Subject: Movable palletizing robot for our hire fleet

We hire out end-of-line equipment to food and household-goods plants, and every repair is at our cost. We need a movable palletizing robot arm: one self-contained station that is set down beside a customer's conveyor and stacks cartons the same day. We would take 300 a year, at no more than 30,000 euro each.

Cartons measure about 430 x 330 mm, are 210 to 240 mm high and weigh up to 12 kg. They arrive on a conveyor in front, about 800 mm high, which may slope by 10 degrees in any direction. The robot stacks them tightly on two block pallets, 1,200 x 1,000 x 140 mm, one on each side, up to 2,100 mm above the floor, at eight cartons a minute. The arm must be rated for 20 kg at its tool flange, gripper included. The flange must be ISO 9409-1-80-6-M8, so that our other tools fit.

Without pallets, the station should stand within 1,600 x 2,500 mm and weigh no more than 450 kg. We move it with counterbalance trucks up to 1,000 mm wide, with forks of 125 x 50 mm at 600 mm centres. Drivers push pallets home, so allow 500 N there. People will step on any flat top below knee height, so allow 1,000 N.

Sites are indoors, on level concrete that we may drill. They offer one 230 V, 16 A socket, from which the station may draw 3,000 W, and air at 6 bar. IP20 is enough for the station, but carton dust must stay out of the arm's joints.

After a stop or a power cut, neither arm nor carton may fall. Our own fitters must be able to change a failed joint drive on site within four hours, with hand tools, and we want to buy its wearing parts singly.

The designer's answer:

**What the far corner asks of the arm**

The pallets stand close beside the base, so its width sets the reach. With a 740 mm base, a pallet's middle lies 876 mm from the arm's first axis. The farthest carton's centre is then 1,206 mm out and 356 mm forward, which is 1,257 mm away.

The wrist sits 155 mm to one side, so the lever about the shoulder's axis is 1.25 m, and 20 kg gives 20 x 9.81 x 1.25 = 245 N m there. The arm's own links bring the total to an estimated 570 N m. This load sizes the shoulder.

A four-axis palletizer would be cheaper, but it keeps its tool level and can't follow a sloping conveyor. I take six axes. The upper arm is 825 mm between axes and the forearm 746 mm. J5 lies parallel to the elbow when J4 is at its middle position, so it levels the gripper.

**Why the arm rides up and down**

The gripper's tilting axis, J5, must work from 609 mm above the floor, for the lowest layer, to 2,357 mm for the top one. From shoulder to J5 the arm can stretch 1,586 mm. On a fixed pedestal at the best height, carrying a 240 mm carton over one already placed on the top layer would need 1,595 mm at the far corner. A longer arm would load a shoulder that is already near its limit.

A bought lifting column with 900 mm of travel brings that need down to 1,434 mm. At 80 mm/s it is too slow to move for every carton. It needn't: at each height the arm reaches both conveyor and layer, so the column moves only between layers, with the arm drawn in. With its own moving sections it lifts an estimated 1,100 N. Guide friction adds an estimated 240 N, against 1,500 N rated.

Two 10 mm dowels at each end keep J1's torque off the column's screws. At the top they stand 90 mm apart, so 841 N m puts 9,340 N on each, or 119 N/mm² in shear, so they must be hardened (ISO 8734), not the model's ISO 2338.

**Six joints from three cartridges**

Bought joint modules would save work, but a worn brake would then cost a whole module. I build cartridges from separately bought motors, strain wave gears, brakes and encoders. Three sizes serve six joints: large for J1 and J2, medium for J3, small for the wrist.

The circular spline drives the output, so a 160:1 gear gives 161:1. At 80% efficiency, J2's rated 586 N m needs 586 / (161 x 0.8) = 4.5 N m from a 7 N m motor. J3's 281 N m needs 2.9 of 3.7 N m. The wrist's 64 N m needs 0.79 of 0.8 N m, which leaves almost nothing, though 20 kg tilted 10 degrees ask under 20 N m of J5. At 120°/s the large motors turn at 3,220 rpm.

Can, end shield and drive carrier are turned in 6061 aluminium. The carrier also leads the drive board's heat into the can and housing. The rotor shaft is 42CrMo4 with ground bearing seats. A bonded aluminium tube through each shaft takes the cores from board to board.

**Links that plug together**

Each output flange enters the neighbouring link as a spigot, with a dowel for angle and radial countersunk screws. On J1 and J2, sixteen M6 screws share 841 / 0.08 = 10,500 N, about 660 N each. A rubber band covers the screws and closes the gap against dust.

The housings, foot, elbow and both arm tubes are A356 sand castings, heat treated to T6 and machined at their seats. Die-casting tools would not pay at 300 stations a year, and milling from solid would waste most of the block. One wrist housing is used twice. The upper arm's waist is 116 mm outside and 102 mm inside; even the full 841 N m gives only 14 N/mm² there and under 30 at its screw holes, of some 60 that the alloy endures.

The caps are moulded ABS, because one shot gives the screw bosses and the ribs that take knocks. Their tools are the least comfortable expense at this volume.

**Holding cartons that touch**

Side clamps need a gap between cartons, and tight stacking leaves none. The gripper therefore holds the top with 23 bellows cups on an extruded 6063 bar, whose inside is the vacuum chamber. With an effective cup diameter of 40 mm and 0.4 bar of vacuum, they hold 23 x 1,257 x 0.04 = 1,156 N. A 12 kg carton weighs 118 N; the rest covers leaks and acceleration. The gripper weighs about 6 kg, which leaves 14 kg for the carton.

The air tube is 10 mm across and the wrist's bore 10.3 mm, already taken by the cores. Air therefore runs in a conduit outside the arm, in four strapped holders, where a fitter can replace it.

**A base that forks lift and the floor holds**

The base is welded from laser-cut S235 plate, which needs no special tools. Two tunnels, 160 x 70 mm and 600 mm apart, take the forks from either side. A 19 mm seat between them carries the column.

At full stretch the arm tips with an estimated 740 N m. The loaded station resists with 394 x 9.81 x 0.315 = 1,218 N m about its side feet. Doubling that with ballast would add some 390 kg and break the mass limit. The pallet rails do this work instead: each has a levelling foot near its end and a hole for an M12 floor anchor, which the model still lacks. Their load in an emergency stop has to be worked out. Their uprights also stop the pallets.

The decks are 6.35 mm plate over ribs 422 mm apart. A 1,000 N step on a 300 mm wide strip gives about 52 N/mm².

**Power, air and stopping**

Mains passes an isolator and breaker to a bought control box, which feeds the arm at 48 V and up to 45 A. A 24 V supply runs the lift, which the controller moves only while the arm stands still. Harness and air tube reach the moving foot through an energy chain in the pedestal, behind a screwed hatch.

On a stop the drives brake first, and after 0.5 s the supply opens and the spring brakes close. J2's brake holds 9 x 161 = 1,449 N m, J3's 665 N m and each wrist brake 101 N m. The vacuum valve is open without current, so the carton stays on the cups while there is air. If the air fails too, a non-return valve in the ejector shuts the vacuum in. The blow-off enters on the cups' side of it, so it can still release a carton.

**Putting it together, and taking it apart**

Each cartridge is built on the bench and slides into its housing from the output side. The gear follows, then the output, carrier and board. The base is welded, coated and fitted with its electrics before column, decks and pedestal go on. The arm is then plugged together link by link, and its cores are connected through each housing's open end before the caps close.

To change a drive, a fitter removes cap and band, unplugs the board, takes the plug housings off the tube's cores, undoes the radial screws and parts the arm at that joint's output. A prop or sling, sized for the arm beyond that joint, must carry it first. The arm tubes are also set in retaining compound, but they can stay in place while the cartridge comes out.

**Check against the brief**

- **Payload, 20 kg at the flange:** to be tested. On estimated masses J2 bears 570 of 586 N m over the farthest carton. J3's mean is an estimated 276 of 281 N m. At full stretch J2 sees about 740 N m and J3 335 N m, above rated and below their peaks of 841 and 459 N m, so that reach is for short times only. If weighing shows more, that joint needs a larger gear.
- **Cartons and 2,100 mm stacks:** met for reach, 1,434 of 1,586 mm. With the gripper, a 12 kg carton makes about 18 of the 20 kg. Grip on dusty card is to be tested.
- **Sloping conveyor:** met: J4 turns up to 90 degrees, J5 tilts, and the hose allows both.
- **Eight a minute:** to be tested. A quarter turn takes at least 0.75 s of a 7.5 s cycle.
- **Same-day start:** to be tried out, anchors and scanners included.
- **Floor space:** met on the floor, 1,396 x 2,220 mm including the mains plug, of 1,600 x 2,500 mm. The arm reaches beyond it, and guarding there is missed. Safety scanners must stop it before anyone comes within reach; its stopping time sets how much floor must stay clear. From that, the scanners' places and their link to the safety relay have to be worked out.
- **Mass:** 379 kg estimated, to be weighed.
- **Forks and truck:** met, with 17 mm beside each fork and 75 mm between truck and rail.
- **Tool flange:** met. An 8 mm pin pressed into the flange would need a hole in each tool. The pin therefore sits in the gripper's adapter, and the flange has only the hole, reamed to 8 H7.
- **Pushes and steps:** the deck meets 1,000 N; even twice the 52 N/mm², at a seam, is under S235's 235. The rail's 500 N, and a step on it, are to be tested with its anchor.
- **3,000 W:** met. At 60 A the arm's bus alone would take 48 x 60 = 2,880 W, or 3,200 W from the mains at 90% efficiency. Its limit is therefore 45 A, which may slow the cycle. With up to 240 W for the arm's control lines, brakes and tool, that makes (48 x 45 + 240) / 0.9 = 2,667 W. The other 333 W are ample for fan, relay and lamps, and the lift waits for the arm.
- **IP20:** met for the station, with one slot still to be tested. Open holes in the ribs behind the foot notches, or a long slot for the energy chain in the pedestal's lid, would pass a 12.5 mm ball. Membrane grommets therefore close round the leads in the ribs, and a plug fills the one spare hole. Outside the ribs lie only sheathed leads and the lamps' 24 V ends. The lid's slot, 38 mm inside its rubber guard, leaves 38 - 26 = 12 mm beside the chain. Rubber yields, so the ball must be tried there, and the slot narrowed if it passes. The joints' dust seals are to be tested.
- **Nothing falls:** met for the arm's joints, whose brakes hold nearly twice the load at full stretch. The column's brake must be shown to hold its 1,100 N. The carton is safe in a power cut, but if the air fails too the need is still missed: the non-return valve keeps the vacuum only until the card has leaked it away. Tests on dusty card must show that it holds until the carton can be taken away. If the card leaks too fast for that, a catch must swing under each carton while it travels, within the 2 kg that the payload leaves. Its shape and its drive have to be worked out.
- **Four-hour repair:** to be tested. Gear, motor, brake and encoder are bought separately.
- **30,000 euro:** not costed; a priced parts list has to show it. Sand castings, laser-cut plate, three shared cartridge sizes and a bought column serve it.

Two further points stay open. The joints' ranges are limited only in software; hard stops or safety-rated limits must keep a fault from tearing the cores. The outside hose lets the wrist wind only about half a turn each way, and J4, J5 and J6, still set to a full turn, must be held to that.

The model that follows has neither the scanners nor a catch. The scanners must be in before we release it to you, and so must the catch, unless the tests show that the valve is enough.

design.py (build123d, millimetres) builds the pieces and their assembly, and ends with product, the parts list, where each made piece names the folder of its shop programs. Part 1 of 4:

FILE: design.py
"""Carton palletizer: a six-axis 20 kg arm with a vacuum bar, on a lift column over a welded base."""

from collections import defaultdict
from functools import cache
from math import cos, radians, sin, tan
from types import SimpleNamespace as Sizes

from build123d import *


# ---------------------------------------------------------------- Axes
LIFT_STROKE, LIFT_FORCE = 900, 1500
UPPER_ARM, FOREARM = 825, 746
SHOULDER_LEAN = 17
PAYLOAD = 20
BUS_AMPS, GEAR_EFFICIENCY = 45, 0.8

# ---------------------------------------------------------------- Fits and screws
PILOT_PLAY = 0.06  # on the diameter, off the shaft
BOND_PLAY = 0.08
BEARING_PLAY = 0.015  # an outer ring slides in its H6 seat, and the wave spring holds it on its shoulder
GROUND_PRESS = 0.01  # a ring on or in a ground seat; it takes 8 um of a C3 bearing's 13 to 36
DOWEL_PRESS = 0.02
REAMED = 0.015  # an 8 H7 hole is at most this much over its size
EDGE = 0.5  # lead-in chamfer
CAST_DRAFT = 1.5
CLEARANCE = {3: 3.4, 4: 4.5, 5: 5.5, 6: 6.6, 8: 9, 10: 11, 12: 13.5}
PITCH = {3: 0.5, 4: 0.7, 5: 0.8, 6: 1, 8: 1.25, 10: 1.5, 12: 1.75, 16: 2}
CAP_HEAD = {3: 5.5, 4: 7, 5: 8.5, 6: 10, 8: 13, 10: 16, 12: 18}
HEX_KEY = {3: 2.5, 4: 3, 5: 4, 6: 5, 8: 6, 10: 8, 12: 10}
BUTTON_HEAD = {3: 5.7, 4: 7.6, 5: 9.5, 6: 10.5}
SUNK_HEAD = 2.24  # ISO 10642 head, in diameters
# Screws in the arm and gripper are class 10.9 or better, with pre-applied thread lock.
SUNK_BELOW, SCREW_ROW = 0.4, 0.56  # a radial screw's head lies this far under its collar, and at this share of the socket's depth

# ---------------------------------------------------------------- Sockets
# Every link plugs into the next: a spigot on a dowel, held by radial countersunk screws
# The tubes' short spigots are also set in retaining compound: at 15 N/mm2 the forearm's root bears 1,400 N m without slip
LARGE_SOCKET = Sizes(bore=160, depth=17, collar=176, throat=140, screw=(6, 20), count=16, dowel=5)
MEDIUM_SOCKET = Sizes(bore=130, depth=15, collar=146, throat=110, screw=(5, 16), count=16, dowel=5)
SMALL_SOCKET = Sizes(bore=84, depth=11, collar=102, throat=70, screw=(4, 14), count=8, dowel=3)
ARM_ROOT = Sizes(bore=134, depth=20, collar=150, throat=114, screw=(6, 16), count=12, dowel=5)
ARM_TIP = Sizes(bore=112, depth=18, collar=128, throat=92, screw=(6, 16), count=12, dowel=5)
FOREARM_ROOT = Sizes(bore=90, depth=16, collar=104, throat=70, screw=(5, 16), count=12, dowel=3)
FOREARM_TIP = Sizes(bore=78, depth=16, collar=92, throat=58, screw=(5, 16), count=8, dowel=3)
DOWEL_LENGTH, DOWEL_PROUD = 10, 4
JOINT_GAP = 2  # from a housing's face to the collar that its output carries

# ---------------------------------------------------------------- Drive boards
BOARD_T, PAD_T, PAD_GAP = 1.6, 0.5, 0.4  # the thermal pad under a board, free and fitted
PLUGS = {  # a socket with its plug in: length, width, height over the board; poles, their pitch and hole, and how far they are from the board's edge
    "Bus plug": Sizes(l=15.6, w=8.2, h=28, poles=2, pitch=7.2, hole=4.5, inset=7),  # XT60
    "Wrist bus plug": Sizes(l=15.8, w=9.7, h=16.5, poles=4, pitch=3.96, hole=1.7, inset=6.5),  # JST VH
    "Wrist motor plug": Sizes(l=12, w=5.3, h=17, poles=3, pitch=3.5, hole=1.9, inset=8),  # MR30
    "Signal plug": Sizes(l=17.4, w=5.8, h=9.8, poles=6, pitch=2.5, hole=0.95, inset=4.5),  # JST XH
    "Encoder plug": Sizes(l=13.9, w=4.5, h=8, poles=6, pitch=2, hole=0.75, inset=4),  # JST PH, as are the next three
    "Tool plug": Sizes(l=11.9, w=4.5, h=8, poles=5, pitch=2, hole=0.75, inset=4),
    "Thermistor plug": Sizes(l=7.9, w=4.5, h=8, poles=3, pitch=2, hole=0.75, inset=4),
    "Brake plug": Sizes(l=5.9, w=4.5, h=8, poles=2, pitch=2, hole=0.75, inset=4),
}
PHASE_PITCH, MOTOR_ANGLE = 14, 90  # of the three half bridges
TERMINAL = Sizes(w=10, h=6.5, y=45.5, pins=4.43, pin=1.85, hole=4.3, lug=(7, 7.5, 22))  # a large board's M4 phase terminal on eight pins; its upright lug: across, off the screw, high
# All sockets stand on top, round the rim: each with its plug and its angle. The board lies on the carrier's land, which ends short of their pins.
LARGE_BOARD = Sizes(name="Large", d=112, hole=24, pcd=84, land=90, land_flat=39, sockets={
    "branch power": ("Bus plug", 321), "tube power": ("Bus plug", 299), "wrist power": ("Wrist bus plug", 240),
    "branch signals": ("Signal plug", 6), "tube signals": ("Signal plug", 344),
    "encoder": ("Encoder plug", 200), "brake": ("Brake plug", 170), "thermistor": ("Thermistor plug", 122)})
SMALL_BOARD = Sizes(name="Small", d=84, hole=14, pcd=52, land=62, land_flat=None, sockets={
    "branch power": ("Wrist bus plug", 327), "tube power": ("Wrist bus plug", 292), "motor": ("Wrist motor plug", MOTOR_ANGLE),
    "branch signals": ("Signal plug", 31), "tube signals": ("Signal plug", 0), "tool": ("Tool plug", 240),
    "encoder": ("Encoder plug", 200), "brake": ("Brake plug", 170), "thermistor": ("Thermistor plug", 136)})
SPACER_ANGLES, SPACER_FLATS, SPACER_STUD = (30, 150, 270), 5.5, 8

# ---------------------------------------------------------------- Joint cartridges
SPLINE_Z, PILOT_END, SHAFT_FRONT = 2, 7, 4  # along the joint's axis, from the housing's face toward the cap
STATOR_GAP, SHIELD_PILOT, LIP, SPRING_T = 3, 2, 2, 1.5
ORING_CORD, ORING_GROOVE, ORING_DEPTH = 1.5, 2, 1.2
WEAR_LIP, WEAR_LENGTH, WEAR_PLAY, WEAR_PRESS = 1.7, 5, 0.6, 0.08  # its lip is shut in between housing and collar
BAND_STRETCH = 2  # a band is moulded this much under its collar
SPRING_FREE, SPRING_SOLID, ENCODER_GAP = 2.5, 1.2, 0.8  # the wave spring goes solid before a track can touch the reader
GUIDE_W, GUIDE_PLAY = 4, 0.03  # a sealed bearing in the rotor shaft centres the wire tube and keeps grease from the encoders
GUIDE_SUNK, RING_PITCH, RING_THREAD = 5, 0.5, 6  # it lies this deep; behind it the encoder's output ring screws on the tube
GEAR_SCREWS, SPLINE_SCREWS = 12, 16
SHIELD_ANGLES, BRAKE_ANGLES, LEG_ANGLES = (45, 135, 225, 315), (90, 210, 330), (0, 90, 180, 270)
CARRIER = Sizes(skirt=2, lap=3, plate=6, step=3.5, room=5)  # a bridge over brake and encoder; its skirt laps the end shield
READER_SCREW, READER_ANGLES = (3, 6), (0, 180)
RING_SCREW, RING_ANGLE = (3, 5), 180


def joint_size(**sizes):
    """A cartridge's sizes, with the stations along its axis that follow from them."""
    s = Sizes(**sizes)
    s.seat, s.bearing_d, s.bearing_w = s.bearing
    s.guide = Sizes(bearing_name=s.guide[0], seat=s.guide[1], bearing_d=s.guide[2], bearing_w=GUIDE_W)
    s.ring_z = SPLINE_Z + s.spline_w + 2
    s.gear_end = SPLINE_Z + s.gear_w
    s.shoulder = s.gear_end + s.flange_t
    s.stack_z = s.shoulder + STATOR_GAP + s.winding
    s.can_end = s.stack_z + s.stack + s.winding + STATOR_GAP
    s.shield_end = s.can_end + s.shield_t
    s.front_bearing = s.shoulder - s.bearing_w
    s.rear_bearing = s.shield_end - LIP - SPRING_T - s.bearing_w
    s.seal_z = s.front_bearing - 1 - s.seal_w
    s.brake_end = s.shield_end + s.brake_w
    s.shaft_end = s.brake_end + 6
    s.guide_z, s.ring_foot = s.shaft_end - GUIDE_SUNK - GUIDE_W, s.brake_end + 1
    s.track_z = s.shaft_end + 3
    s.tube_end = s.track_z - 1
    s.reader_z, s.reader_d, s.reader_pcd = s.track_z + 2, s.track_d + 14, s.track_d + 8
    s.plate_z = s.reader_z + BOARD_T
    s.land_z = s.plate_z + CARRIER.plate
    s.board_z = s.land_z + PAD_GAP
    s.board_top = s.board_z + BOARD_T
    s.carrier_d, s.leg_z = s.can_d + 2 * CARRIER.skirt, s.shield_end + s.leg_screw[1] - s.shield_t + 1.5
    s.cam_z = SHAFT_FRONT + s.circlip.edge + s.circlip.groove
    s.cam_end = s.cam_z + s.cam_w
    s.tube_z = s.web_z + 1.5
    s.hub_d, s.hub_flats, s.ring_seat = s.seat - 1, s.seat - 3, s.seat - 3.5
    s.nose_d = s.hub_flats - 0.1
    s.lead_z = s.can_end - STATOR_GAP - s.winding / 2 - 1
    return s


LARGE = joint_size(
    name="Large", od=180, wall=6, socket=LARGE_SOCKET, board=LARGE_BOARD, seam_slope=18, cap_rib=6, lead=4, bush=12, notch=(19.05, 73), riser=73,
    gear=40, ratio=160, gear_d=170, gear_w=51, gear_pcd=158, gear_screw=(6, 55), race_d=140, brim=4, cup_d=102, cam_w=20,
    circlip=Sizes(bore=39.5, t=1.75, w=4.5, groove=1.85, edge=3.8),  # DIN 471, 42
    spline_d=135, spline_w=17, spline_pcd=122, spline_screw=(6, 35), head_z=-6, web_z=-10, tube=(31.75, 3), guide=("6706", 30, 37),
    flange_t=9, ledge_d=144, ledge_t=14, can_d=135, can_pcd=125, shield_t=8, shield_screw=(4, 16), leg_screw=(4, 40), window=56,
    stator_d=115, stack=40, winding=9, rotor_d=70, rotor_bore=57, shaft_bore=34, bearing=(45, 68, 12), bearing_name="6909", seal_d=58, seal_w=7,
    brake_d=110, brake_w=23, brake_pcd=98, brake_screw=(4, 30), track_d=76, motor_nm=7, motor_w=2000, kt=0.135, brake_nm=9, brake_watts=18, spring_n=530, rated=586, peak=841)
MEDIUM = joint_size(
    name="Medium", od=150, wall=5, socket=MEDIUM_SOCKET, board=LARGE_BOARD, seam_slope=18, cap_rib=6, lead=3.2, bush=10, notch=(19.05, 60), riser=61,
    gear=32, ratio=120, gear_d=142, gear_w=42, gear_pcd=132, gear_screw=(5, 45), race_d=116, brim=4, cup_d=82, cam_w=16,
    circlip=Sizes(bore=30.3, t=1.5, w=3.6, groove=1.6, edge=2.6),  # DIN 471, 32
    spline_d=110, spline_w=14, spline_pcd=100, spline_screw=(5, 30), head_z=-5, web_z=-8, tube=(22.225, 2.5), guide=("6704", 20, 27),
    flange_t=8, ledge_d=120, ledge_t=12, can_d=112, can_pcd=103, shield_t=7, shield_screw=(4, 16), leg_screw=(4, 35), window=48,
    stator_d=94, stack=26, winding=9, rotor_d=58, rotor_bore=47, shaft_bore=25, bearing=(35, 55, 10), bearing_name="6907", seal_d=47, seal_w=7,
    brake_d=94, brake_w=21, brake_pcd=84, brake_screw=(4, 30), track_d=64, motor_nm=3.7, motor_w=1100, kt=0.143, brake_nm=5.5, brake_watts=15, spring_n=400, rated=281, peak=459)
SMALL = joint_size(
    name="Small", od=106, wall=5, socket=SMALL_SOCKET, board=SMALL_BOARD, seam_slope=22, cap_rib=4, lead=1.8, bush=7, notch=(12.7, 38), riser=45,
    gear=20, ratio=100, gear_d=90, gear_w=29, gear_pcd=84, gear_screw=(3, 30), race_d=73, brim=3, cup_d=51, cam_w=11,
    circlip=Sizes(bore=21, t=1.2, w=2.8, groove=1.3, edge=1.5),  # DIN 471, 22
    spline_d=70, spline_w=9, spline_pcd=62, spline_screw=(3, 20), head_z=-3, web_z=-6, tube=(14.287, 2), guide=("6701", 12, 18),
    flange_t=5, ledge_d=76, ledge_t=9, can_d=74, can_pcd=67, shield_t=6, shield_screw=(3, 12), leg_screw=(3, 30), window=32,
    stator_d=60, stack=20, winding=6, rotor_d=37.5, rotor_bore=30, shaft_bore=16, bearing=(25, 37, 7), bearing_name="6805", seal_d=32, seal_w=4,
    brake_d=60, brake_w=15, brake_pcd=52, brake_screw=(3, 20), track_d=42, motor_nm=0.8, motor_w=300, kt=0.143, brake_nm=1, brake_watts=8, spring_n=220, rated=64, peak=107)

# ---------------------------------------------------------------- Housings and caps
# A barrel round the cartridge and a branch to the next link: `height` from the barrel's face to the branch's axis,
# `reach` from the barrel's axis to the branch's face, `root` the branch's diameter where it flares into the barrel.
CAP_WALL, CAP_DRAFT, CAP_BOSS, CAP_WELL, CAP_SEAT = 2.5, 1, 11, 7, 2.5
CAP_RIBS = Sizes(count=16, t=1.4, draft=0.6, tongue=5.5, play=0.8)  # their tongues stand inside the housing's rim
FOAM_T, FOAM_GAP = 3, 2  # a cap's gasket, free and fitted
TRIM_T, TRIM_OVER, TRIM_BORE = 1.5, 16, 0.4  # the trim ring over a cap's screws: past their circle, and its bore as a share of it
BASE_CAP = Sizes(size=LARGE, rise=63, corner=5, top=None)
SHOULDER_CAP = Sizes(size=LARGE, rise=75, corner=24, top=140)
ELBOW_CAP = Sizes(size=MEDIUM, rise=52, corner=16, top=126)
WRIST_CAP = Sizes(size=SMALL, rise=44, corner=8, top=None)
BASE_HOUSING = Sizes(size=LARGE, cap=BASE_CAP, socket=LARGE_SOCKET, height=102, reach=110, root=176, blend=3, seam=168, spacer=40)
SHOULDER_HOUSING = Sizes(size=LARGE, cap=SHOULDER_CAP, socket=ARM_ROOT, height=102, reach=118, root=172, blend=7, seam=158, spacer=40)
ELBOW_HOUSING = Sizes(size=MEDIUM, cap=ELBOW_CAP, socket=ARM_TIP, height=92, reach=106, root=142, blend=8, seam=144, spacer=30)
FOREARM_HOUSING = Sizes(size=SMALL, cap=WRIST_CAP, socket=FOREARM_TIP, height=82, reach=88, root=102, blend=10, seam=121, spacer=40)
WRIST_HOUSING = Sizes(size=SMALL, cap=WRIST_CAP, socket=SMALL_SOCKET, height=62, reach=65, root=102, blend=1.5, seam=101, spacer=20)
ELBOW = Sizes(socket=FOREARM_ROOT, height=94, reach=96, root=134, blend=6, length=166, dome=7, corner=38, wall=6)
LIGHT_RING = Sizes(d=168, bore=152, t=3)
LED_D, LED_L, LED_ANGLE = 5, 9, 180  # under the light ring
FLARE_LAND = 2  # a branch stays straight this far past its socket

# ---------------------------------------------------------------- Arm tubes, foot, tool flange
UPPER_TUBE = Sizes(root=ARM_ROOT, tip=ARM_TIP, waist=116, waist_at=0.62, wall=7, tip_dowel=180,
                   length=UPPER_ARM - SHOULDER_HOUSING.reach - ELBOW_HOUSING.reach + ARM_ROOT.depth + ARM_TIP.depth)
FOREARM_TUBE = Sizes(root=FOREARM_ROOT, tip=FOREARM_TIP, waist=92, waist_at=0.7, wall=6, tip_dowel=270,
                     length=FOREARM - ELBOW.reach - FOREARM_HOUSING.reach + FOREARM_ROOT.depth + FOREARM_TIP.depth)
TUBE_SEAM = ORING_DEPTH  # an O-ring lies between a tube's shoulder and the collar
FOOT = Sizes(d=245, flange=12, height=126, skirt=238, flare=320, bore=164, pcd=216, screws=6, screw=(12, 30), pilot_depth=8, cored=159, pocket=28, floor=14, spot_face=24, plug_z=62, plug=25, plug_face=36, dowel=8)
TOOL_FLANGE = Sizes(d=100, length=73, room=62, room_depth=48, pcd=80, screws=6, pilot=50, pilot_depth=6, dowel=8, port_z=34, port=12, port_face=20)  # ISO 9409-1-80-6-M8
TOOL_RING = Sizes(groove=97, bore=96, z0=54, z1=62)  # the pale blue ring, in a groove of the tool flange
TOOL_PORT_PITCH = 1
TOOL_PORT_ANGLES = {"socket": 0, "button": 270}

# ---------------------------------------------------------------- Gripper
RIB = Sizes(x=23, w=12, depth=19)  # two ribs in the bar take the screws from above, so that none opens the chamber
ADAPTER = Sizes(w=110, l=158, t=14, corner=8, pilot=4, screws=(2 * RIB.x, 132), thread=12.5)
BAR = Sizes(w=144, h=58, top=128, bottom=130, shoulder=8, flank=26, wall=6, side=3.5, corner=3, chamber_corner=2, front=-228, rear=186, port_x=56, port_z=(-11, -47))
COVER_T, COVER_POCKET, GRIPPER_EDGE = 16, 10, 1
GASKET_T, GASKET_GAP = 1, 0.85
CUP = Sizes(d=50, h=48, pitch=52, row=46, per_row=8, thread=10, lead=1)
EJECTOR = Sizes(w=60, l=112, h=25, cover=5, y=-138, screws=(2 * RIB.x, 94), thread=11.5, port=12, seal=(15, 2), groove=(2.7, 1.6))
VALVE = Sizes(y=-220, w=36, l=30, z=2, top=38, neck=(30, 20), screws=18, sunk=4.5, thread=10)  # two screws flange its neck on the ejector

# ---------------------------------------------------------------- Hose
HOSE_D, AIR_TUBE_D, HOSE_STAND, STRAP_T, BUCKLE_H = 28, 10, 48, 0.8, 10

# ---------------------------------------------------------------- Base
BASE_W, BASE_L, BASE_FRONT = 740, 1350, -630
BASE_REAR = BASE_FRONT + BASE_L
SILL, DECK_Z = 9, 185
WALL_T, FLOOR_T, DECK_T, TUNNEL_T = 7.94, 19.05, 6.35, 6.35
INNER_W, INNER_L = BASE_W - 2 * WALL_T, BASE_L - 2 * WALL_T
INNER_FRONT, INNER_REAR = BASE_FRONT + WALL_T, BASE_REAR - WALL_T
BAY_W = 422  # between the two long ribs
FORK = Sizes(w=160, h=70, y=300, radius=10)  # fork tunnels across the base
FORK_OUT = FORK.w / 2 + TUNNEL_T
NOTCH = Sizes(x=281, w=118, top=70, slot=(30, 8), slot_z=135)
SOLE_T, LOCK_NUTS = 3, {10: (16, 8.4), 16: (24, 14.8)}  # the feet's rubber; ISO 4032: across flats, high
FOOT_PLATE = Sizes(w=(INNER_W - BAY_W) / 2 - WALL_T, l=110, z=72, foot_x=315)
LEDGE = Sizes(w=25.4, t=12.7)
LEDGE_X = (INNER_W - LEDGE.w) / 2
DECK_SEAMS, DECK_GAP = (-190, 430), 1
DECK_SCREWS_Y = (-590, -405, -220, -160, 120, 400, 460, 600)
SENSOR_WAY, MAIN_WAY, LAMP_WAY = (-570, 50, 30), (130, 110, 70), (640, 130, 30)  # cable holes in the ribs: y, z, diameter
RIB_HOLES = (SENSOR_WAY, MAIN_WAY, LAMP_WAY)
RIB_LEADS = {30: [(0, 0, 4)], 70: [(-12, 18, 8), (12, -6, 13), (-26, 0, 7), (4, 29, 5)]}  # through a hole of that diameter: y and z off its middle, diameter
FAN = Sizes(x=-137, z=92, w=116, cut=92, screws=102)
ISOLATOR = Sizes(x=-20, z=130, hole=22)
FINE_PITCH = 1.5  # of lamps, switches and sockets that screw in
IO_SOCKET = Sizes(x=88, z=90, w=28, h=104, cut=(20, 78), screws=92)
MAINS_INLET = Sizes(x=180, z=100, w=42, h=96, cut=(30, 62), screws=82)
DIN_RAIL = Sizes(y=-462, l=390, screws=360)  # EN 60715, 35 x 7.5
DIN_UNITS = {"Breaker": (150, 36, 82, 70), "Terminal block": (92, 62, 60, 48), "Fuse terminal": (56, 6, 62, 50), "Safety relay": (40, 23, 99, 114),
             "Power supply": (-14, 63, 125, 113), "Lift driver": (-108, 105, 90, 60)}  # x, width, depth, height
END_CLAMP, END_CLAMPS = (8, 48, 36), (("Power supply", -1), ("Power supply", 1), ("Lift driver", -1), ("Breaker", 1))  # width, depth, height; beside which unit
EARTH_STUD, EARTH_STEM, EARTH_STUD_H = (185, -540), 6, 14
DECK_EARTHS = (118, -300), (70, -145)  # under the two decks that cover mains leads
CORD_CLIP = Sizes(x=-150, y=-70, bore=8, t=1.2, w=14, screw=14)  # takes a pull on the control box's mains lead
FLOOR_TOP = SILL + FLOOR_T

# ---------------------------------------------------------------- Pallet rails
RAIL = Sizes(l=740, h=116, depth=55, t=4.76, radius=6, rib=330, sensor=515, pad=690, screws_z=(50, 105), screw_y=34, corner=5, bush=10, cable_y=36, cable_z=30, eye_z=32, rib_hole=18)
OUTRIGGER = Sizes(d=30, sole=3, plate=3, thread=10, top=42, boss=(17, 8))  # a levelling foot in a weld nut near the rail's end
ANCHOR = Sizes(along=650, hole=13.5)  # for an M12 floor anchor
RAIL_L = RAIL.l - 2 * WALL_T
SENSOR = Sizes(w=44, d=24, h=30, y=22, screws=32, eye=14)

# ---------------------------------------------------------------- Column, pedestal, post
COLUMN = Sizes(closed=714, sections=(163, 146, 129), step=6, collar=20, corner=25, flange=200, flange_t=15, foot_screws=172, top_screws=90, seat=FLOOR_TOP, lid=26, thread=23)
PIN = Sizes(d=10, l=24, play=0.04, foot=182, top=90)  # two dowels at each end of the column take J1's torque
PLATE_T, PLATE_PILOT = 19, 4
MOUNT_Z = COLUMN.seat + COLUMN.closed + PLATE_T
PEDESTAL = Sizes(w=350, d=320, top=680, t=1.9, radius=3, back=40, opening=171, lug_out=16, lug_y=100)
PEDESTAL_H = PEDESTAL.top - DECK_Z - PEDESTAL.t
HATCH = Sizes(y=-15, z=445, w=206, h=290, lap=20, corner=10, screws=(226, 250))  # in the right wall, for the energy chain
# The energy chain beside the column: the y of its moving leg, its radius, its lowest point, and its two lanes
CHAIN = Sizes(x=136, w=60, t=26, up=80, radius=100, bottom=45, lanes=34)
CHAIN_DOWN, AIR_LANE, HARNESS_LANE = CHAIN.up - 2 * CHAIN.radius, CHAIN.x - CHAIN.lanes / 2, CHAIN.x + CHAIN.lanes / 2
CHAIN_END = Sizes(h=20, flange=4, ear=32, screw=24, bore=22)
DECK_SLOT, LID_SLOT = Sizes(w=70, l=250), Sizes(w=68, l=42, y=CHAIN.up, corner=6)  # inside its guard, the lid's leaves 12 mm beside the chain
HARNESS_D, HARNESS_SLOT, HARNESS_RISER, AIR_RISER = 13, (-10, -125), (20, 668), (55, 655)  # a riser's x and top
HANGER = Sizes(w=68, l=24, z=615)  # it holds the chain's fixed end
BRACKET = Sizes(x=(92, 170), y=(-18, 100), screws=((104, -4), (104, 30)))  # and this its moving end
GLAND = Sizes(thread=20, stem=9, bore=13, flats=24, h=22)
CONDUIT_GLAND = Sizes(d=36, h=30, floor=10)
AIR_UNIT = Sizes(y=16, z=410, l=124, h=34, x=-32, bowls=76, screws=32, outlet=-110)
CONTROL_BOX = Sizes(w=360, d=160, h=430, feet=30, y=272, screws=(400, 124), hole=(-272, 280), slot=(90, 40), vent=(-80, 125, 70, 110))
POST = Sizes(w=50.8, wall=3, y=630, top=854, plate=6.35, foot=(110, 96), screws=(86, 72), hooks=(330, 720), cheek=(62, 48))
STOP_BOX = Sizes(w=68, y=22, base=22, lid=34, screws=50, cable=6, bush=10)
LAMP = Sizes(x=305, y=665, d=45, h=118, thread=20)

# ---------------------------------------------------------------- What it works on
PALLET = Sizes(w=1000, l=1200, h=140, x=876)
CARTON = Sizes(w=326, l=432, h=212, held=240, gap=4)


# ================================================================ Sketches and features that pieces share
def polar(radius, angle):
    return radius * cos(radians(angle)), radius * sin(radians(angle))


def evenly(count, start=0):
    return [start + k * 360 / count for k in range(count)]


def circle_of(pcd, angles, z=0):
    return [(*polar(pcd / 2, a), z) for a in angles]


def corners_of(w, l, x=0, y=0):
    return [(x + i * w / 2, y + j * l / 2) for i in (-1, 1) for j in (-1, 1)]


def half_section(*corners):
    """Half a round piece's section from (diameter, z) corners; a third number chamfers that corner."""
    points = []
    for before, corner, after in zip(corners[-1:] + corners[:-1], corners, corners[1:] + corners[:1]):
        here = Vector(corner[0] / 2, corner[1])
        if len(corner) == 2:
            points.append(here)
        else:
            points += [here + (Vector(other[0] / 2, other[1]) - here).normalized() * corner[2] for other in (before, after)]
    with BuildSketch(Plane.XZ) as section:
        with BuildLine():
            Polyline(*points, close=True)
        make_face()
    return section.sketch


def ring_section(bore, d, z0, z1, edge=None):
    broken = (edge,) if edge else ()
    return half_section(*[(*corner, *broken) for corner in ((bore, z0), (d, z0), (d, z1), (bore, z1))])


def turned(section):
    with BuildPart() as piece:
        revolve(section, Axis.Z)
    return piece.part


def bores(plane, points, d, depth=None, both=False):
    """Round holes from a plane, against its normal: through, or to a depth."""
    with BuildSketch(plane) as holes:
        with Locations(*[p[:2] for p in points]):
            Circle(d / 2)
    extrude(holes.sketch, -(depth or 60), both=both, mode=Mode.SUBTRACT)


def blind_section(d, depth, core=None, core_depth=None):
    """A blind hole down from z = 0 with the drill's point; tapped, it has the core hole under its thread."""
    core, core_depth = core or d, core_depth or depth
    step = [(d, -depth), (core, -depth)] if core < d else []
    return half_section((0, 0), (d, 0), *step, (core, -core_depth), (0, -core_depth - 0.3 * core))


def tapped_section(m, depth):
    return blind_section(m, depth, round(m - PITCH[m], 1), depth + 3 * PITCH[m])


def sunk_section(m, depth):
    """A countersunk clearance hole down from z = 0, where the screw's head ends."""
    head, hole = SUNK_HEAD * m, CLEARANCE[m]
    return half_section((0, 1), (head + 2, 1), (hole, (hole - head) / 2), (hole, -depth), (0, -depth))


def sink(section, places):
    """Cuts a hole of that section at each place."""
    hole = turned(section)
    add([place * hole for place in places], mode=Mode.SUBTRACT)


def radial(radius, angle, z):
    """A place on a cylinder about Z, its own z pointing outward."""
    return Rot(0, 0, angle) * Pos(radius, 0, z) * Rot(0, 90, 0)


def socket_angles(k):
    return evenly(k.count, 180 / k.count)


def socket_screws(k):
    """In a socket's own frame: the collar's face at z = 0, the bore below it, the dowel on +x."""
    return [radial(k.collar / 2 - SUNK_BELOW, a, -SCREW_ROW * k.depth) for a in socket_angles(k)]


def dowel_radius(k):
    return (k.bore + k.throat) / 4


def cut_socket(k, frame):
    sink(half_section((0, 0), (k.bore + 2 * EDGE, 0), (k.bore, -EDGE), (k.bore, -k.depth), (0, -k.depth)), [frame])
    sink(blind_section(k.dowel + 0.1, DOWEL_PROUD + 1), [frame * Pos(dowel_radius(k), 0, -k.depth)])
    sink(sunk_section(k.screw[0], (k.collar - k.bore) / 2 + 1), [frame * place for place in socket_screws(k)])


def spigot_thread(k):
    """How deep a radial screw's thread is cut into a spigot."""
    return k.screw[1] + SUNK_BELOW - (k.collar - k.bore) / 2 + 2 * PITCH[k.screw[0]]


def spigot_screws(k):
    return [radial(k.bore / 2, a, -SCREW_ROW * k.depth) for a in socket_angles(k)]


def spigot_dowel(k):
    return Pos(dowel_radius(k), 0, -k.depth) * Rot(180, 0, 0)


def cut_spigot(k, frame, through=False):
    m = k.screw[0]
    hole = blind_section(m, (k.bore - k.throat) / 2 + 2) if through else tapped_section(m, spigot_thread(k))
    sink(hole, [frame * place for place in spigot_screws(k)])
    sink(blind_section(k.dowel - DOWEL_PRESS, DOWEL_LENGTH - DOWEL_PROUD + 1), [frame * spigot_dowel(k)])


def hexagon(flats, z):
    with BuildSketch(Plane.XY.offset(z)) as sketch:
        RegularPolygon(flats / 2, 6, major_radius=False)
    return sketch.sketch


def double_d(d, flats, z):
    with BuildSketch(Plane.XY.offset(z)) as sketch:
        Circle(d / 2)
        Rectangle(flats, d, mode=Mode.INTERSECT)
    return sketch.sketch


ABOVE = (Align.CENTER, Align.CENTER, Align.MIN)
BELOW = (Align.CENTER, Align.CENTER, Align.MAX)


# ================================================================ Housings (sand-cast, then bored)
def branch_frame(h):
    return Location(Plane((h.reach, 0, h.height), x_dir=(0, 1, 0), z_dir=(1, 0, 0)))


def seam_plane(size, z):
    """The slanted joint between a barrel and its cap, highest over the branch."""
    return Plane(Pos(0, 0, z) * Rot(0, -size.seam_slope, 0))


def branch_section(h, stock=0):
    """The branch about its own axis, which is X: straight at the collar and flaring toward the barrel."""
    k = h.socket
    land = h.reach - k.depth - FLARE_LAND
    with BuildSketch(Plane.XZ.shift_origin((0, 0, h.height))) as section:
        with BuildLine():
            Polyline((0, h.root / 2), (0, 0), (h.reach + stock, 0), (h.reach + stock, k.collar / 2))
            if h.root > k.collar:
                collar = Line((h.reach + stock, k.collar / 2), (land, k.collar / 2))
                TangentArc(collar @ 1, (0, h.root / 2), tangent=(-1, 0))
            else:
                Line((h.reach + stock, k.collar / 2), (0, h.root / 2))
        make_face()
    return section.sketch


def branch_axis(h):
    return Axis((0, 0, h.height), (1, 0, 0))


def tee(h, barrel, stock=0):
    """Barrel and branch, blended where they meet."""
    with BuildPart() as body:
        revolve(barrel.rotate(Axis.Z, 180), Axis.Z)
        revolve(branch_section(h, stock), branch_axis(h))
        fillet([e for e in body.edges() if e.geom_type not in (GeomType.LINE, GeomType.CIRCLE)], h.blend)
    return body.part


def housing_skin(h, stock=0):
    with BuildPart() as skin:
        add(tee(h, half_section((0, -stock), (h.size.od, -stock), (h.size.od, 2 * h.seam), (0, 2 * h.seam)), stock))
        split(bisect_by=seam_plane(h.size, h.seam + stock), keep=Keep.BOTTOM)
    return skin.part


def housing_room(h, stock=0, past=1):
    """What the core leaves open: the gear's seat, the ledge that carries the cartridge, and the way into the branch."""
    s, ledge_end = h.size, h.size.shoulder + h.size.ledge_t
    seat, ledge, inner = s.gear_d - 2 * stock, s.ledge_d - 2 * stock, s.od - 2 * s.wall
    top = h.seam + s.od / 2 * tan(radians(s.seam_slope)) + past
    with BuildPart() as room:
        with BuildSketch(Plane(branch_frame(h)).offset(past)):
            Circle(h.socket.throat / 2)
        extrude(amount=-h.reach - past)
        Cylinder(s.od / 2 - 1, ledge_end, align=ABOVE, mode=Mode.SUBTRACT)
        revolve(half_section((0, -past), (seat, -past), (seat, s.shoulder - stock), (ledge, s.shoulder - stock),
                             (ledge, ledge_end), (inner, ledge_end), (inner, top), (0, top)), Axis.Z)
    return room.part


def gear_holes(s):
    return circle_of(s.gear_pcd, evenly(GEAR_SCREWS, 180 / GEAR_SCREWS))


def housing(h):
    s = h.size
    with BuildPart() as piece:
        add(housing_skin(h))
        add(housing_room(h), mode=Mode.SUBTRACT)
        revolve(half_section((0, 0), (s.gear_d + 2 * EDGE, 0), (s.gear_d, EDGE), (0, EDGE)), Axis.Z, mode=Mode.SUBTRACT)
        bores(Plane.XY.offset(s.shoulder + s.ledge_t), gear_holes(s), s.gear_screw[0], s.ledge_t)
        with BuildSketch(Plane.XY.offset(s.shoulder)):
            SlotCenterPoint((0, 0), polar(s.notch[1], MOTOR_ANGLE), s.notch[0])
            Rectangle(s.od, s.od, rotation=MOTOR_ANGLE, align=(Align.MIN, Align.CENTER), mode=Mode.INTERSECT)
        extrude(amount=s.ledge_t, mode=Mode.SUBTRACT)  # the motor's leads pass this notch as the cartridge goes in
        cut_socket(h.socket, branch_frame(h))
    return piece.part


def make_base_housing():
    return housing(BASE_HOUSING)


def make_shoulder_housing():
    return housing(SHOULDER_HOUSING)


def make_elbow_housing():
    return housing(ELBOW_HOUSING)


def make_forearm_housing():
    return housing(FOREARM_HOUSING)


def make_wrist_housing():
    return housing(WRIST_HOUSING)


ELBOW_SOCKET = Rot(180, 0, 0)  # the elbow's own socket faces -z


def elbow_section(wall=0, start=0):
    """The elbow's barrel, closed by a round nose; with a wall, the room inside it."""
    k, top = MEDIUM_SOCKET, ELBOW.length - wall
    neck = [(k.throat / 2, start), (k.throat / 2, k.depth + 9), (k.collar / 2 - wall, k.depth + 29)] if wall else [(k.collar / 2, start)]
    with BuildSketch(Plane.XZ) as section:
        with BuildLine():
            flank = Polyline((0, top), (0, start), *neck, (k.collar / 2 - wall, top - ELBOW.dome))
            TangentArc((0, top), flank @ 1, tangent=(1, 0))
        make_face()
        fillet(section.vertices().sort_by_distance((k.collar / 2, top))[0], ELBOW.corner - wall)
    return section.sketch


def elbow_skin(stock=0):
    return tee(ELBOW, elbow_section(start=-stock), stock)


def elbow_room(past=1):
    k, land = ELBOW.socket, ELBOW.reach - ELBOW.socket.depth - 9
    with BuildPart() as room:
        revolve(elbow_section(ELBOW.wall, -past), Axis.Z)
        with BuildSketch(Plane.XZ.shift_origin((0, 0, ELBOW.height))):
            with BuildLine():
                Polyline((0, 0), (ELBOW.reach + past, 0), (ELBOW.reach + past, k.throat / 2), (land, k.throat / 2),
                         (land - 14, k.collar / 2 - ELBOW.wall), (0, k.collar / 2 - ELBOW.wall), close=True)
            make_face()
        revolve(axis=branch_axis(ELBOW))
    return room.part


def make_elbow():
    with BuildPart() as piece:
        add(elbow_skin())
        add(elbow_room(), mode=Mode.SUBTRACT)
        cut_socket(MEDIUM_SOCKET, ELBOW_SOCKET)
        cut_socket(ELBOW.socket, branch_frame(ELBOW))
    return piece.part


# ================================================================ Arm tubes (cored castings with turned spigots)
def tube_waist(t, wall=0, inset=0):
    """Three points of a tube's flank: at the root's shoulder, at the waist, at the tip's shoulder."""
    z0, z1 = t.root.depth + TUBE_SEAM + inset, t.length - t.tip.depth - TUBE_SEAM - inset
    return (t.root.collar / 2 - 1 - wall - inset / 12, z0), (t.waist / 2 - wall, t.waist_at * t.length), (t.tip.collar / 2 - 1 - wall, z1)


def tube_skin_section(t):
    (r0, z0), waist, (r1, z1) = tube_waist(t)
    root, tip = (t.root.bore - PILOT_PLAY) / 2, (t.tip.bore - PILOT_PLAY) / 2
    with BuildSketch(Plane.XZ) as section:
        with BuildLine():
            Polyline((r1, z1), (tip, z1), (tip, t.length - EDGE), (tip - EDGE, t.length), (0, t.length),
                     (0, 0), (root - EDGE, 0), (root, EDGE), (root, z0), (r0, z0))
            ThreePointArc((r0, z0), waist, (r1, z1))
        make_face()
    return section.sketch


def tube_room_section(t, past=1):
    (r0, z0), waist, (r1, z1) = tube_waist(t, t.wall, 26)
    root, tip = t.root.throat / 2, t.tip.throat / 2
    with BuildSketch(Plane.XZ) as section:
        with BuildLine():
            Polyline((r1, z1), (tip, z1 + 20), (tip, t.length + past), (0, t.length + past), (0, -past), (root, -past), (root, z0 - 20), (r0, z0))
            ThreePointArc((r0, z0), waist, (r1, z1))
        make_face()
    return section.sketch


def tube_spigots(t):
    """Each end's socket, and where that socket's frame lies on the tube."""
    return (t.root, Pos(0, 0, t.root.depth)), (t.tip, Pos(0, 0, t.length - t.tip.depth) * Rot(0, 0, t.tip_dowel) * Rot(180, 0, 0))


def arm_tube(t):
    with BuildPart() as piece:
        revolve(tube_skin_section(t), Axis.Z)
        revolve(tube_room_section(t), Axis.Z, mode=Mode.SUBTRACT)
        for k, frame in tube_spigots(t):
            cut_spigot(k, frame, through=True)
    return piece.part


def make_upper_arm():
    return arm_tube(UPPER_TUBE)


def make_forearm():
    return arm_tube(FOREARM_TUBE)


# ================================================================ Foot, adapter plate, tool flange
FOOT_SOCKET = Pos(0, 0, FOOT.height)
FOOT_ANGLES = evenly(FOOT.screws, 30)
FOOT_DOWEL = (-FOOT.pcd / 2, 0)
FOOT_PLUG_R, ARM_PLUG = 92, 20  # the spot face under the harness socket, and how far its plug stands out


def foot_section():
    k, neck = LARGE_SOCKET, FOOT.height - LARGE_SOCKET.depth - FLARE_LAND
    with BuildSketch(Plane.XZ) as section:
        with BuildLine():
            Polyline((k.collar / 2, neck), (k.collar / 2, FOOT.height), (k.bore / 2 + EDGE, FOOT.height), (k.bore / 2, FOOT.height - EDGE),
                     (k.bore / 2, FOOT.height - k.depth), (k.throat / 2, FOOT.height - k.depth), (k.throat / 2, neck - 10),
                     (FOOT.cored / 2, FOOT.pilot_depth), (FOOT.bore / 2, FOOT.pilot_depth), (FOOT.bore / 2, EDGE), (FOOT.bore / 2 + EDGE, 0), (FOOT.d / 2 - 1, 0), (FOOT.d / 2, 1),
                     (FOOT.d / 2, FOOT.flange - 1), (FOOT.d / 2 - 1, FOOT.flange), (FOOT.skirt / 2, FOOT.flange))
            RadiusArc((FOOT.skirt / 2, FOOT.flange), (k.collar / 2, neck), FOOT.flare)
        make_face()
    return section.sketch


def foot_pockets():
    with BuildSketch(Plane.XY.offset(FOOT.floor)) as pockets:
        with PolarLocations(FOOT.pcd / 2 + FOOT.pocket / 2, FOOT.screws, FOOT_ANGLES[0]):
            SlotCenterToCenter(FOOT.pocket, FOOT.pocket)
    return pockets.sketch


def make_foot():
    with BuildPart() as piece:
        revolve(foot_section(), Axis.Z)
        extrude(foot_pockets(), FOOT.height, taper=-CAST_DRAFT, mode=Mode.SUBTRACT)
        bores(Plane.XY.offset(FOOT.floor), circle_of(FOOT.pcd, FOOT_ANGLES), FOOT.spot_face, FOOT.floor - FOOT.flange)
        bores(Plane.XY.offset(FOOT.flange), circle_of(FOOT.pcd, FOOT_ANGLES), CLEARANCE[FOOT.screw[0]])
        sink(blind_section(FOOT.dowel + 0.1, 9), [Pos(*FOOT_DOWEL) * Rot(180, 0, 0)])
        plug_face = Plane(radial(FOOT_PLUG_R, 0, FOOT.plug_z))
        bores(plug_face.offset(20), [(0, 0)], FOOT.plug_face, 20)
        bores(plug_face, [(0, 0)], FOOT.plug, 25)
        cut_socket(LARGE_SOCKET, FOOT_SOCKET)
    return piece.part


def adapter_plate_section():
    pilot = FOOT.bore - PILOT_PLAY
    return half_section((0, 0), (FOOT.d, 0, 1), (FOOT.d, PLATE_T, 1), (pilot, PLATE_T), (pilot, PLATE_T + PLATE_PILOT, EDGE), (0, PLATE_T + PLATE_PILOT))


def pin_holes(span):
    return [(side * span / 2, 0) for side in (-1, 1)]


def make_adapter_plate():
    with BuildPart() as piece:
        revolve(adapter_plate_section(), Axis.Z)
        top = Plane.XY.offset(PLATE_T + PLATE_PILOT)
        bores(top, corners_of(COLUMN.top_screws, COLUMN.top_screws), CLEARANCE[10])
        bores(top, circle_of(FOOT.pcd, FOOT_ANGLES), FOOT.screw[0])
        bores(top, [FOOT_DOWEL], FOOT.dowel - DOWEL_PRESS)
        bores(top, pin_holes(PIN.top), PIN.d - DOWEL_PRESS)
        bores(top, BRACKET.screws, 6)
    return piece.part


TOOL_SOCKET = Rot(180, 0, 0)
TOOL_ANGLES = evenly(TOOL_FLANGE.screws, 30)
TOOL_THREAD, TOOL_PORT_R = 16.5, 47


def tool_flange_section():
    f, k = TOOL_FLANGE, SMALL_SOCKET
    return half_section((0, f.room_depth), (f.room, f.room_depth), (f.room, k.depth), (k.bore, k.depth), (k.bore, 0, EDGE), (k.collar, 0),
                        (k.collar, k.depth + 2), (f.d, k.depth + 3), (f.d, f.length, 1), (f.pilot, f.length, EDGE),
                        (f.pilot, f.length - f.pilot_depth), (0, f.length - f.pilot_depth))


def make_flange_ring():
    return turned(ring_section(TOOL_RING.bore, TOOL_FLANGE.d, TOOL_RING.z0, TOOL_RING.z1))


def make_tool_flange():
    f = TOOL_FLANGE
    with BuildPart() as piece:
        revolve(tool_flange_section(), Axis.Z)
        revolve(ring_section(TOOL_RING.groove, f.d, TOOL_RING.z0, TOOL_RING.z1), Axis.Z, mode=Mode.SUBTRACT)
        sink(tapped_section(8, TOOL_THREAD), [Pos(*p) for p in circle_of(f.pcd, TOOL_ANGLES, f.length)])
        sink(blind_section(f.dowel + REAMED, 9), [Pos(f.pcd / 2, 0, f.length)])
        for angle in TOOL_PORT_ANGLES.values():
            face = Plane(radial(TOOL_PORT_R, angle, f.port_z))
            bores(face.offset(5), [(0, 0)], f.port_face, 5)
            bores(face, [(0, 0)], f.port, 20)
        cut_socket(SMALL_SOCKET, TOOL_SOCKET)
    return piece.part


# ================================================================ Cartridge pieces (turned)
def can_section(s):
    nose, flange, bore, seat = s.seal_z - LIP, s.gear_d - PILOT_PLAY, s.stator_d + BOND_PLAY, s.bearing_d + BEARING_PLAY
    return half_section((s.seat + 3, nose), (s.bearing_d + 8, nose, 1), (s.bearing_d + 8, s.gear_end), (flange, s.gear_end, EDGE),
                        (flange, s.shoulder, EDGE), (s.can_d, s.shoulder), (s.can_d, s.can_end, EDGE), (bore, s.can_end, EDGE),
                        (bore, s.stack_z), (s.stator_d - 3, s.stack_z), (s.stator_d - 3, s.shoulder), (seat, s.shoulder, EDGE),
                        (seat, s.front_bearing), (s.seal_d, s.front_bearing, EDGE), (s.seal_d, s.seal_z), (s.seat + 3, s.seal_z))


def shield_thread(s):
    return s.shield_screw[1] - s.shield_t + 1.5


def lead_hole(s):
    return radial(s.can_d / 2, MOTOR_ANGLE, s.lead_z)


def motor_can(s):
    with BuildPart() as piece:
        revolve(can_section(s), Axis.Z)
        bores(Plane.XY.offset(s.shoulder), gear_holes(s), CLEARANCE[s.gear_screw[0]], s.flange_t)
        sink(tapped_section(s.shield_screw[0], shield_thread(s)), [Pos(*p) for p in circle_of(s.can_pcd, SHIELD_ANGLES, s.can_end)])
        bores(Plane(lead_hole(s)), [(0, 0)], s.bush, 14)
    return piece.part


def shield_section(s):
    pilot, hub, seat, rim = s.stator_d + BOND_PLAY - PILOT_PLAY, s.bearing_d + 6, s.bearing_d + BEARING_PLAY, s.can_d - PILOT_PLAY
    return half_section((seat, s.rear_bearing, EDGE), (hub, s.rear_bearing, EDGE), (hub, s.can_end - SHIELD_PILOT), (pilot, s.can_end - SHIELD_PILOT, EDGE),
                        (pilot, s.can_end), (rim, s.can_end, EDGE), (rim, s.shield_end, EDGE), (s.seal_d, s.shield_end, EDGE),
                        (s.seal_d, s.shield_end - LIP), (seat, s.shield_end - LIP))


def brake_holes(s):
    return circle_of(s.brake_pcd, BRAKE_ANGLES)


def leg_holes(s):
    return circle_of(s.can_pcd, LEG_ANGLES)


def end_shield(s):
    with BuildPart() as piece:
        revolve(shield_section(s), Axis.Z)
        rear = Plane.XY.offset(s.shield_end)
        bores(rear, circle_of(s.can_pcd, SHIELD_ANGLES), CLEARANCE[s.shield_screw[0]], s.shield_t)
        bores(rear, leg_holes(s), s.leg_screw[0], s.shield_t)
        bores(rear, brake_holes(s), s.brake_screw[0], s.shield_t + SHIELD_PILOT)
    return piece.part


def shaft_section(s, stock=0):
    """With stock: as turned, before the seats of the bearings and of the encoder's ring are ground."""
    guide, seat, ring = s.guide.bearing_d - GROUND_PRESS - stock, s.seat + GROUND_PRESS + stock, s.ring_seat - GUIDE_PLAY + stock
    rotor, abut, hub, rear = s.rotor_bore - BOND_PLAY, s.seat + 3.5, s.hub_d - PILOT_PLAY, s.rear_bearing + s.bearing_w + 1
    return half_section((s.shaft_bore, SHAFT_FRONT), (s.nose_d, SHAFT_FRONT, 0.3), (s.nose_d, s.cam_z), (hub, s.cam_z, EDGE), (hub, s.cam_end),
                        (seat, s.cam_end, 0.3 + stock / 2), (seat, s.shoulder),
                        (abut, s.shoulder), (abut, s.shoulder + 1), (s.rotor_bore + 4, s.shoulder + 1, EDGE), (s.rotor_bore + 4, s.stack_z - 1),
                        (rotor, s.stack_z - 1), (rotor, s.stack_z + s.stack + 1, EDGE), (abut, s.stack_z + s.stack + 1), (abut, s.rear_bearing),
                        (seat, s.rear_bearing), (seat, rear, 0.3 + stock / 2), (hub, rear), (hub, s.ring_foot), (ring, s.ring_foot),
                        (ring, s.shaft_end, EDGE + stock / 2), (guide, s.shaft_end, 0.3 + stock / 2), (guide, s.guide_z), (s.shaft_bore, s.guide_z))


def shaft_flats(s):
    """From and to of the flats that drive the wave generator and the brake disc."""
    return (s.cam_z, s.cam_end), (s.shield_end + 1, s.ring_foot)


def rotor_shaft(s):
    with BuildPart() as piece:
        revolve(shaft_section(s), Axis.Z)
        revolve(ring_section(s.circlip.bore, s.seat, s.cam_z - s.circlip.groove, s.cam_z), Axis.Z, mode=Mode.SUBTRACT)
        for z0, z1 in shaft_flats(s):
            with BuildSketch(Plane.XY.offset(z0)):
                with GridLocations(s.hub_flats - PILOT_PLAY + 4, 0, 2, 1):
                    Rectangle(4, s.seat)
            extrude(amount=z1 - z0, mode=Mode.SUBTRACT)
    return piece.part


def carrier_section(s):
    """It leads the board's heat to the motor can and the housing, and centres the encoder's reader."""
    foot, room, rim, b = s.shield_end - CARRIER.lap, s.brake_end + CARRIER.room, s.land_z - CARRIER.step, s.board
    return half_section((s.can_d, foot, EDGE), (s.carrier_d, foot, EDGE), (s.carrier_d, rim, EDGE), (b.land, rim), (b.land, s.land_z), (b.hole, s.land_z, EDGE),
                        (b.hole, s.plate_z), (s.reader_d, s.plate_z), (s.reader_d, room, EDGE), (s.brake_d + 2, room), (s.brake_d + 2, s.shield_end), (s.can_d, s.shield_end))


def spacer_holes(b):
    return circle_of(b.pcd, SPACER_ANGLES)


def reader_holes(s):
    return circle_of(s.reader_pcd, READER_ANGLES)


def land_outline(b):
    with BuildSketch() as outline:
        Circle(b.land / 2)
        if b.land_flat:
            split(bisect_by=Plane.ZX.offset(b.land_flat), keep=Keep.BOTTOM)
    return outline.sketch


def drive_carrier(s):
    m, top = s.leg_screw[0], Plane.XY.offset(s.land_z)
    with BuildPart() as piece:
        revolve(carrier_section(s), Axis.Z)
        with BuildSketch(Plane.XY.offset(s.plate_z)):
            for angle in SHIELD_ANGLES[:2]:
                Rectangle(s.od, s.window, rotation=angle)
        extrude(amount=s.can_end - s.plate_z, mode=Mode.SUBTRACT)  # windows for the shield's screws and for the leads of brake and reader
        with BuildSketch(top):
            Circle(s.od / 2)
            add(land_outline(s.board), mode=Mode.SUBTRACT)
        extrude(amount=-CARRIER.step, mode=Mode.SUBTRACT)
        bores(top, leg_holes(s), CLEARANCE[m], s.land_z - s.shield_end)
        bores(top, leg_holes(s), CAP_HEAD[m] + 1, s.land_z - s.leg_z)
        bores(top, reader_holes(s), READER_SCREW[0], CARRIER.plate)
        sink(tapped_section(3, SPACER_STUD), [Pos(x, y, s.land_z) for x, y, _ in spacer_holes(s.board)])
    return piece.part


def thermal_pad(b):
    with BuildPart() as piece:
        with BuildSketch():
            add(land_outline(b))
            Circle(b.hole / 2 + 1, mode=Mode.SUBTRACT)
            with Locations(*spacer_holes(b)):
                Circle(1.6, mode=Mode.SUBTRACT)
        extrude(amount=PAD_T)
    return piece.part


def tube_bore(s):
    return s.tube[0] - 2 * s.tube[1]


def output_flange_section(s):
    k, front = s.socket, -JOINT_GAP - s.socket.depth
    spigot, recess, seat = k.bore - PILOT_PLAY, s.spline_pcd - CAP_HEAD[s.spline_screw[0]] - 12, s.tube[0] + BOND_PLAY
    return half_section((recess, front, EDGE), (spigot, front, EDGE), (spigot, PILOT_END, EDGE), (s.spline_d, PILOT_END, EDGE), (s.spline_d, SPLINE_Z),
                        (seat, SPLINE_Z, EDGE), (seat, s.tube_z), (tube_bore(s), s.tube_z), (tube_bore(s), s.web_z, 0.8), (recess, s.web_z))


ORING_Z = (SPLINE_Z + PILOT_END) / 2 - 0.2


def spline_holes(s):
    return circle_of(s.spline_pcd, evenly(SPLINE_SCREWS, socket_angles(s.socket)[0] + 180 / SPLINE_SCREWS))


def output_flange(s):
    m = s.spline_screw[0]
    with BuildPart() as piece:
        revolve(output_flange_section(s), Axis.Z)
        revolve(ring_section(s.spline_d - 1, s.spline_d + 2 * ORING_DEPTH, ORING_Z - ORING_GROOVE / 2, ORING_Z + ORING_GROOVE / 2), Axis.Z, mode=Mode.SUBTRACT)
        bores(Plane.XY.offset(SPLINE_Z), spline_holes(s), CLEARANCE[m])
        bores(Plane.XY.offset(s.head_z), spline_holes(s), CAP_HEAD[m] + 1)
        cut_spigot(s.socket, Pos(0, 0, -JOINT_GAP))
    return piece.part


def wire_tube_section(s):
    """Its journal slides in the guide bearing, and ends in the thread for the encoder's output ring."""
    journal, step = s.guide.seat - GUIDE_PLAY, s.guide_z - 0.5
    return half_section((tube_bore(s), s.tube_z), (s.tube[0], s.tube_z, EDGE), (s.tube[0], step), (journal, step), (journal, s.tube_end, 0.3), (tube_bore(s), s.tube_end))


def wire_tube(s):
    return turned(wire_tube_section(s))


def wear_ring_section(s):
    bore, seat = s.socket.bore + WEAR_PLAY, s.gear_d + WEAR_PRESS
    return half_section((bore, -WEAR_LIP), (s.socket.collar - 1, -WEAR_LIP), (s.socket.collar - 1, 0), (seat, 0), (seat, WEAR_LENGTH, EDGE), (bore, WEAR_LENGTH))


def wear_ring(s):
    return turned(wear_ring_section(s))


def band_span(s):
    return -JOINT_GAP - s.socket.depth - 0.2, -0.3


def joint_band(s):
    """The blue rubber band over the radial screws; stretched on the collar, it seals on the wear ring's lip."""
    return turned(ring_section(s.socket.collar - BAND_STRETCH, s.od, *band_span(s)))


def cap_gasket(s):
    stretch = 1 / cos(radians(s.seam_slope))
    with BuildPart() as piece:
        with BuildSketch():
            Ellipse((s.od / 2 - 0.5) * stretch, s.od / 2 - 0.5)
            Ellipse((s.od / 2 - s.wall) * stretch, s.od / 2 - s.wall, mode=Mode.SUBTRACT)
        extrude(amount=FOAM_T)
    return piece.part


def peak_amps(s):
    return round(s.peak / ((s.ratio + 1) * GEAR_EFFICIENCY * s.kt))


def socket_place(b, role):
    """On the board's top, x pointing outward."""
    plug, angle = b.sockets[role]
    return Rot(0, 0, angle) * Pos(b.d / 2 - PLUGS[plug].inset, 0, BOARD_T)


def terminal_places():
    return [(k * PHASE_PITCH, TERMINAL.y) for k in (-1, 0, 1)]

def drive_board(b):
    with BuildPart() as piece:
        with BuildSketch():
            Circle(b.d / 2)
            Circle(b.hole / 2, mode=Mode.SUBTRACT)
            with PolarLocations(b.pcd / 2, len(SPACER_ANGLES), SPACER_ANGLES[0]):
                Circle(1.6, mode=Mode.SUBTRACT)
            for plug, angle in b.sockets.values():
                p = PLUGS[plug]
                with PolarLocations(b.d / 2 - p.inset, 1, angle), GridLocations(0, p.pitch, 1, p.poles):
                    Circle(p.hole / 2, mode=Mode.SUBTRACT)
            if "motor" not in b.sockets:
                with Locations(*terminal_places()):
                    Circle(TERMINAL.hole / 2, mode=Mode.SUBTRACT)
                    with GridLocations(TERMINAL.pins, TERMINAL.pins, 3, 3):
                        Circle(TERMINAL.pin / 2, mode=Mode.SUBTRACT)
        extrude(amount=BOARD_T)
    return piece.part


# ================================================================ Caps (moulded); z = 0 where the seam crosses the axis
def trim_sizes(board):
    return board.pcd + TRIM_OVER, round(TRIM_BORE * board.pcd)


def cap_section(c, wall=0):
    """The outside, or with a wall the room inside. Above the seam's highest point the flank leans in to the crown."""
    s, draft = c.size, tan(radians(CAP_DRAFT))
    high = s.od / 2 * tan(radians(s.seam_slope))
    flank, top = lambda z: s.od / 2 - wall - draft * z, c.rise - wall
    knee = [(flank(high + 2), high + 2)] if c.top else []
    crown = (c.top / 2 - wall, top) if c.top else (flank(top), top)
    outer, inner = (d / 2 + way * (0.3 + wall / 2) for d, way in zip(trim_sizes(s.board), (1, -1)))
    dish = [(outer + 0.4, top), (outer, top - TRIM_T), (inner, top - TRIM_T), (inner - 0.4, top)]
    with BuildSketch(Plane.XZ) as section:
        with BuildLine():
            Polyline((0, -high - 5), (flank(-high - 5), -high - 5), *knee, crown, *dish, (0, top), close=True)
        make_face()
        fillet(section.vertices().sort_by_distance(crown)[0], c.corner - wall)
        if knee:
            fillet(section.vertices().sort_by_distance(knee[0])[0], 40 - wall)
    return section.sketch


def cap_seat(c):
    """Where the cap's three bosses stand on the spacers."""
    h = next(h for h in (BASE_HOUSING, SHOULDER_HOUSING, ELBOW_HOUSING, WRIST_HOUSING) if h.cap is c)
    return c.size.board_top + h.spacer - cap_z(h)


def cap_z(h):
    return h.seam + FOAM_GAP / cos(radians(h.size.seam_slope))


def cap_places(c):
    return [Pos(*p) for p in circle_of(c.size.board.pcd, SPACER_ANGLES, cap_seat(c))]


def cap_boss_section(c):
    depth = c.rise - cap_seat(c) - TRIM_T - CAP_WALL / 2
    return half_section((0, 0), (CAP_BOSS, 0), (CAP_BOSS + 2 * depth * tan(radians(CAP_DRAFT)), depth), (0, depth))


def cap_well_section(c):
    depth = c.rise - cap_seat(c) + 1
    return half_section((0, 0), (CLEARANCE[3], 0), (CLEARANCE[3] + 0.1, CAP_SEAT), (CAP_WELL, CAP_SEAT), (CAP_WELL + 2 * depth * tan(radians(CAP_DRAFT)), depth), (0, depth))


def cap_ribs(c, tongues=False):
    """Blades from the crown down, or only their tongues, which take a knock off the spacers."""
    s, r = c.size, CAP_RIBS
    edge = s.od / 2 - s.wall - r.play
    with BuildPart() as ribs:
        for angle in evenly(r.count, 180 / r.count):
            tip = polar(edge, angle)[0] * tan(radians(s.seam_slope)) - r.tongue
            with BuildSketch(Plane(Rot(0, 0, angle) * Pos(edge - s.cap_rib, 0, tip))):
                Rectangle(s.cap_rib + (0 if tongues else s.wall + 2), r.t, align=(Align.MIN, Align.CENTER))
            extrude(amount=r.tongue + 3 if tongues else c.rise - tip, taper=-r.draft)
        if not tongues:
            revolve(cap_section(c, CAP_WALL / 2), Axis.Z, mode=Mode.INTERSECT)
    return ribs.part


LED_PLACE = polar((LIGHT_RING.d + LIGHT_RING.bore) / 4, LED_ANGLE)


def cap(c):
    with BuildPart() as piece:
        revolve(cap_section(c), Axis.Z)
        revolve(cap_section(c, CAP_WALL), Axis.Z, mode=Mode.SUBTRACT)
        add(cap_ribs(c))
        split(bisect_by=seam_plane(c.size, 0), keep=Keep.TOP)
        add(cap_ribs(c, tongues=True))
        boss = turned(cap_boss_section(c))
        add([place * boss for place in cap_places(c)])
        sink(cap_well_section(c), cap_places(c))
        if c is BASE_CAP:
            bores(Plane.XY.offset(c.rise), [LED_PLACE], LED_D + 0.1, CAP_WALL + 1)
    return piece.part


def make_base_cap():
    return cap(BASE_CAP)


def make_shoulder_cap():
    return cap(SHOULDER_CAP)


def make_elbow_cap():
    return cap(ELBOW_CAP)


def make_wrist_cap():
    return cap(WRIST_CAP)


def make_large_trim_ring():
    return turned(ring_section(*trim_sizes(LARGE_BOARD)[::-1], 0, TRIM_T))


def make_small_trim_ring():
    return turned(ring_section(*trim_sizes(SMALL_BOARD)[::-1], 0, TRIM_T))


def make_light_ring():
    return turned(ring_section(LIGHT_RING.bore, LIGHT_RING.d, 0, LIGHT_RING.t))


# ================================================================ Bought parts of a joint, in the joint's frame
def make_ring_led():
    return turned(half_section((0, -LED_L), (LED_D, -LED_L, EDGE), (LED_D, 0), (0, 0)))


def stator(s):
    bore, z0, z1 = s.rotor_d + 1.2, s.stack_z, s.stack_z + s.stack
    inner, outer = s.bearing_d + 10, s.stator_d - 4
    return turned(half_section((bore, z0), (inner, z0), (inner, z0 - s.winding, 1), (outer, z0 - s.winding, 1), (outer, z0), (s.stator_d, z0, EDGE),
                               (s.stator_d, z1, EDGE), (outer, z1), (outer, z1 + s.winding, 1), (inner, z1 + s.winding, 1), (inner, z1), (bore, z1)))


def rotor(s):
    return turned(ring_section(s.rotor_bore, s.rotor_d, s.stack_z - 1, s.stack_z + s.stack + 1, 0.4))


def bearing_split(s):
    return s.seat + round((s.bearing_d - s.seat) * 0.317, 1)
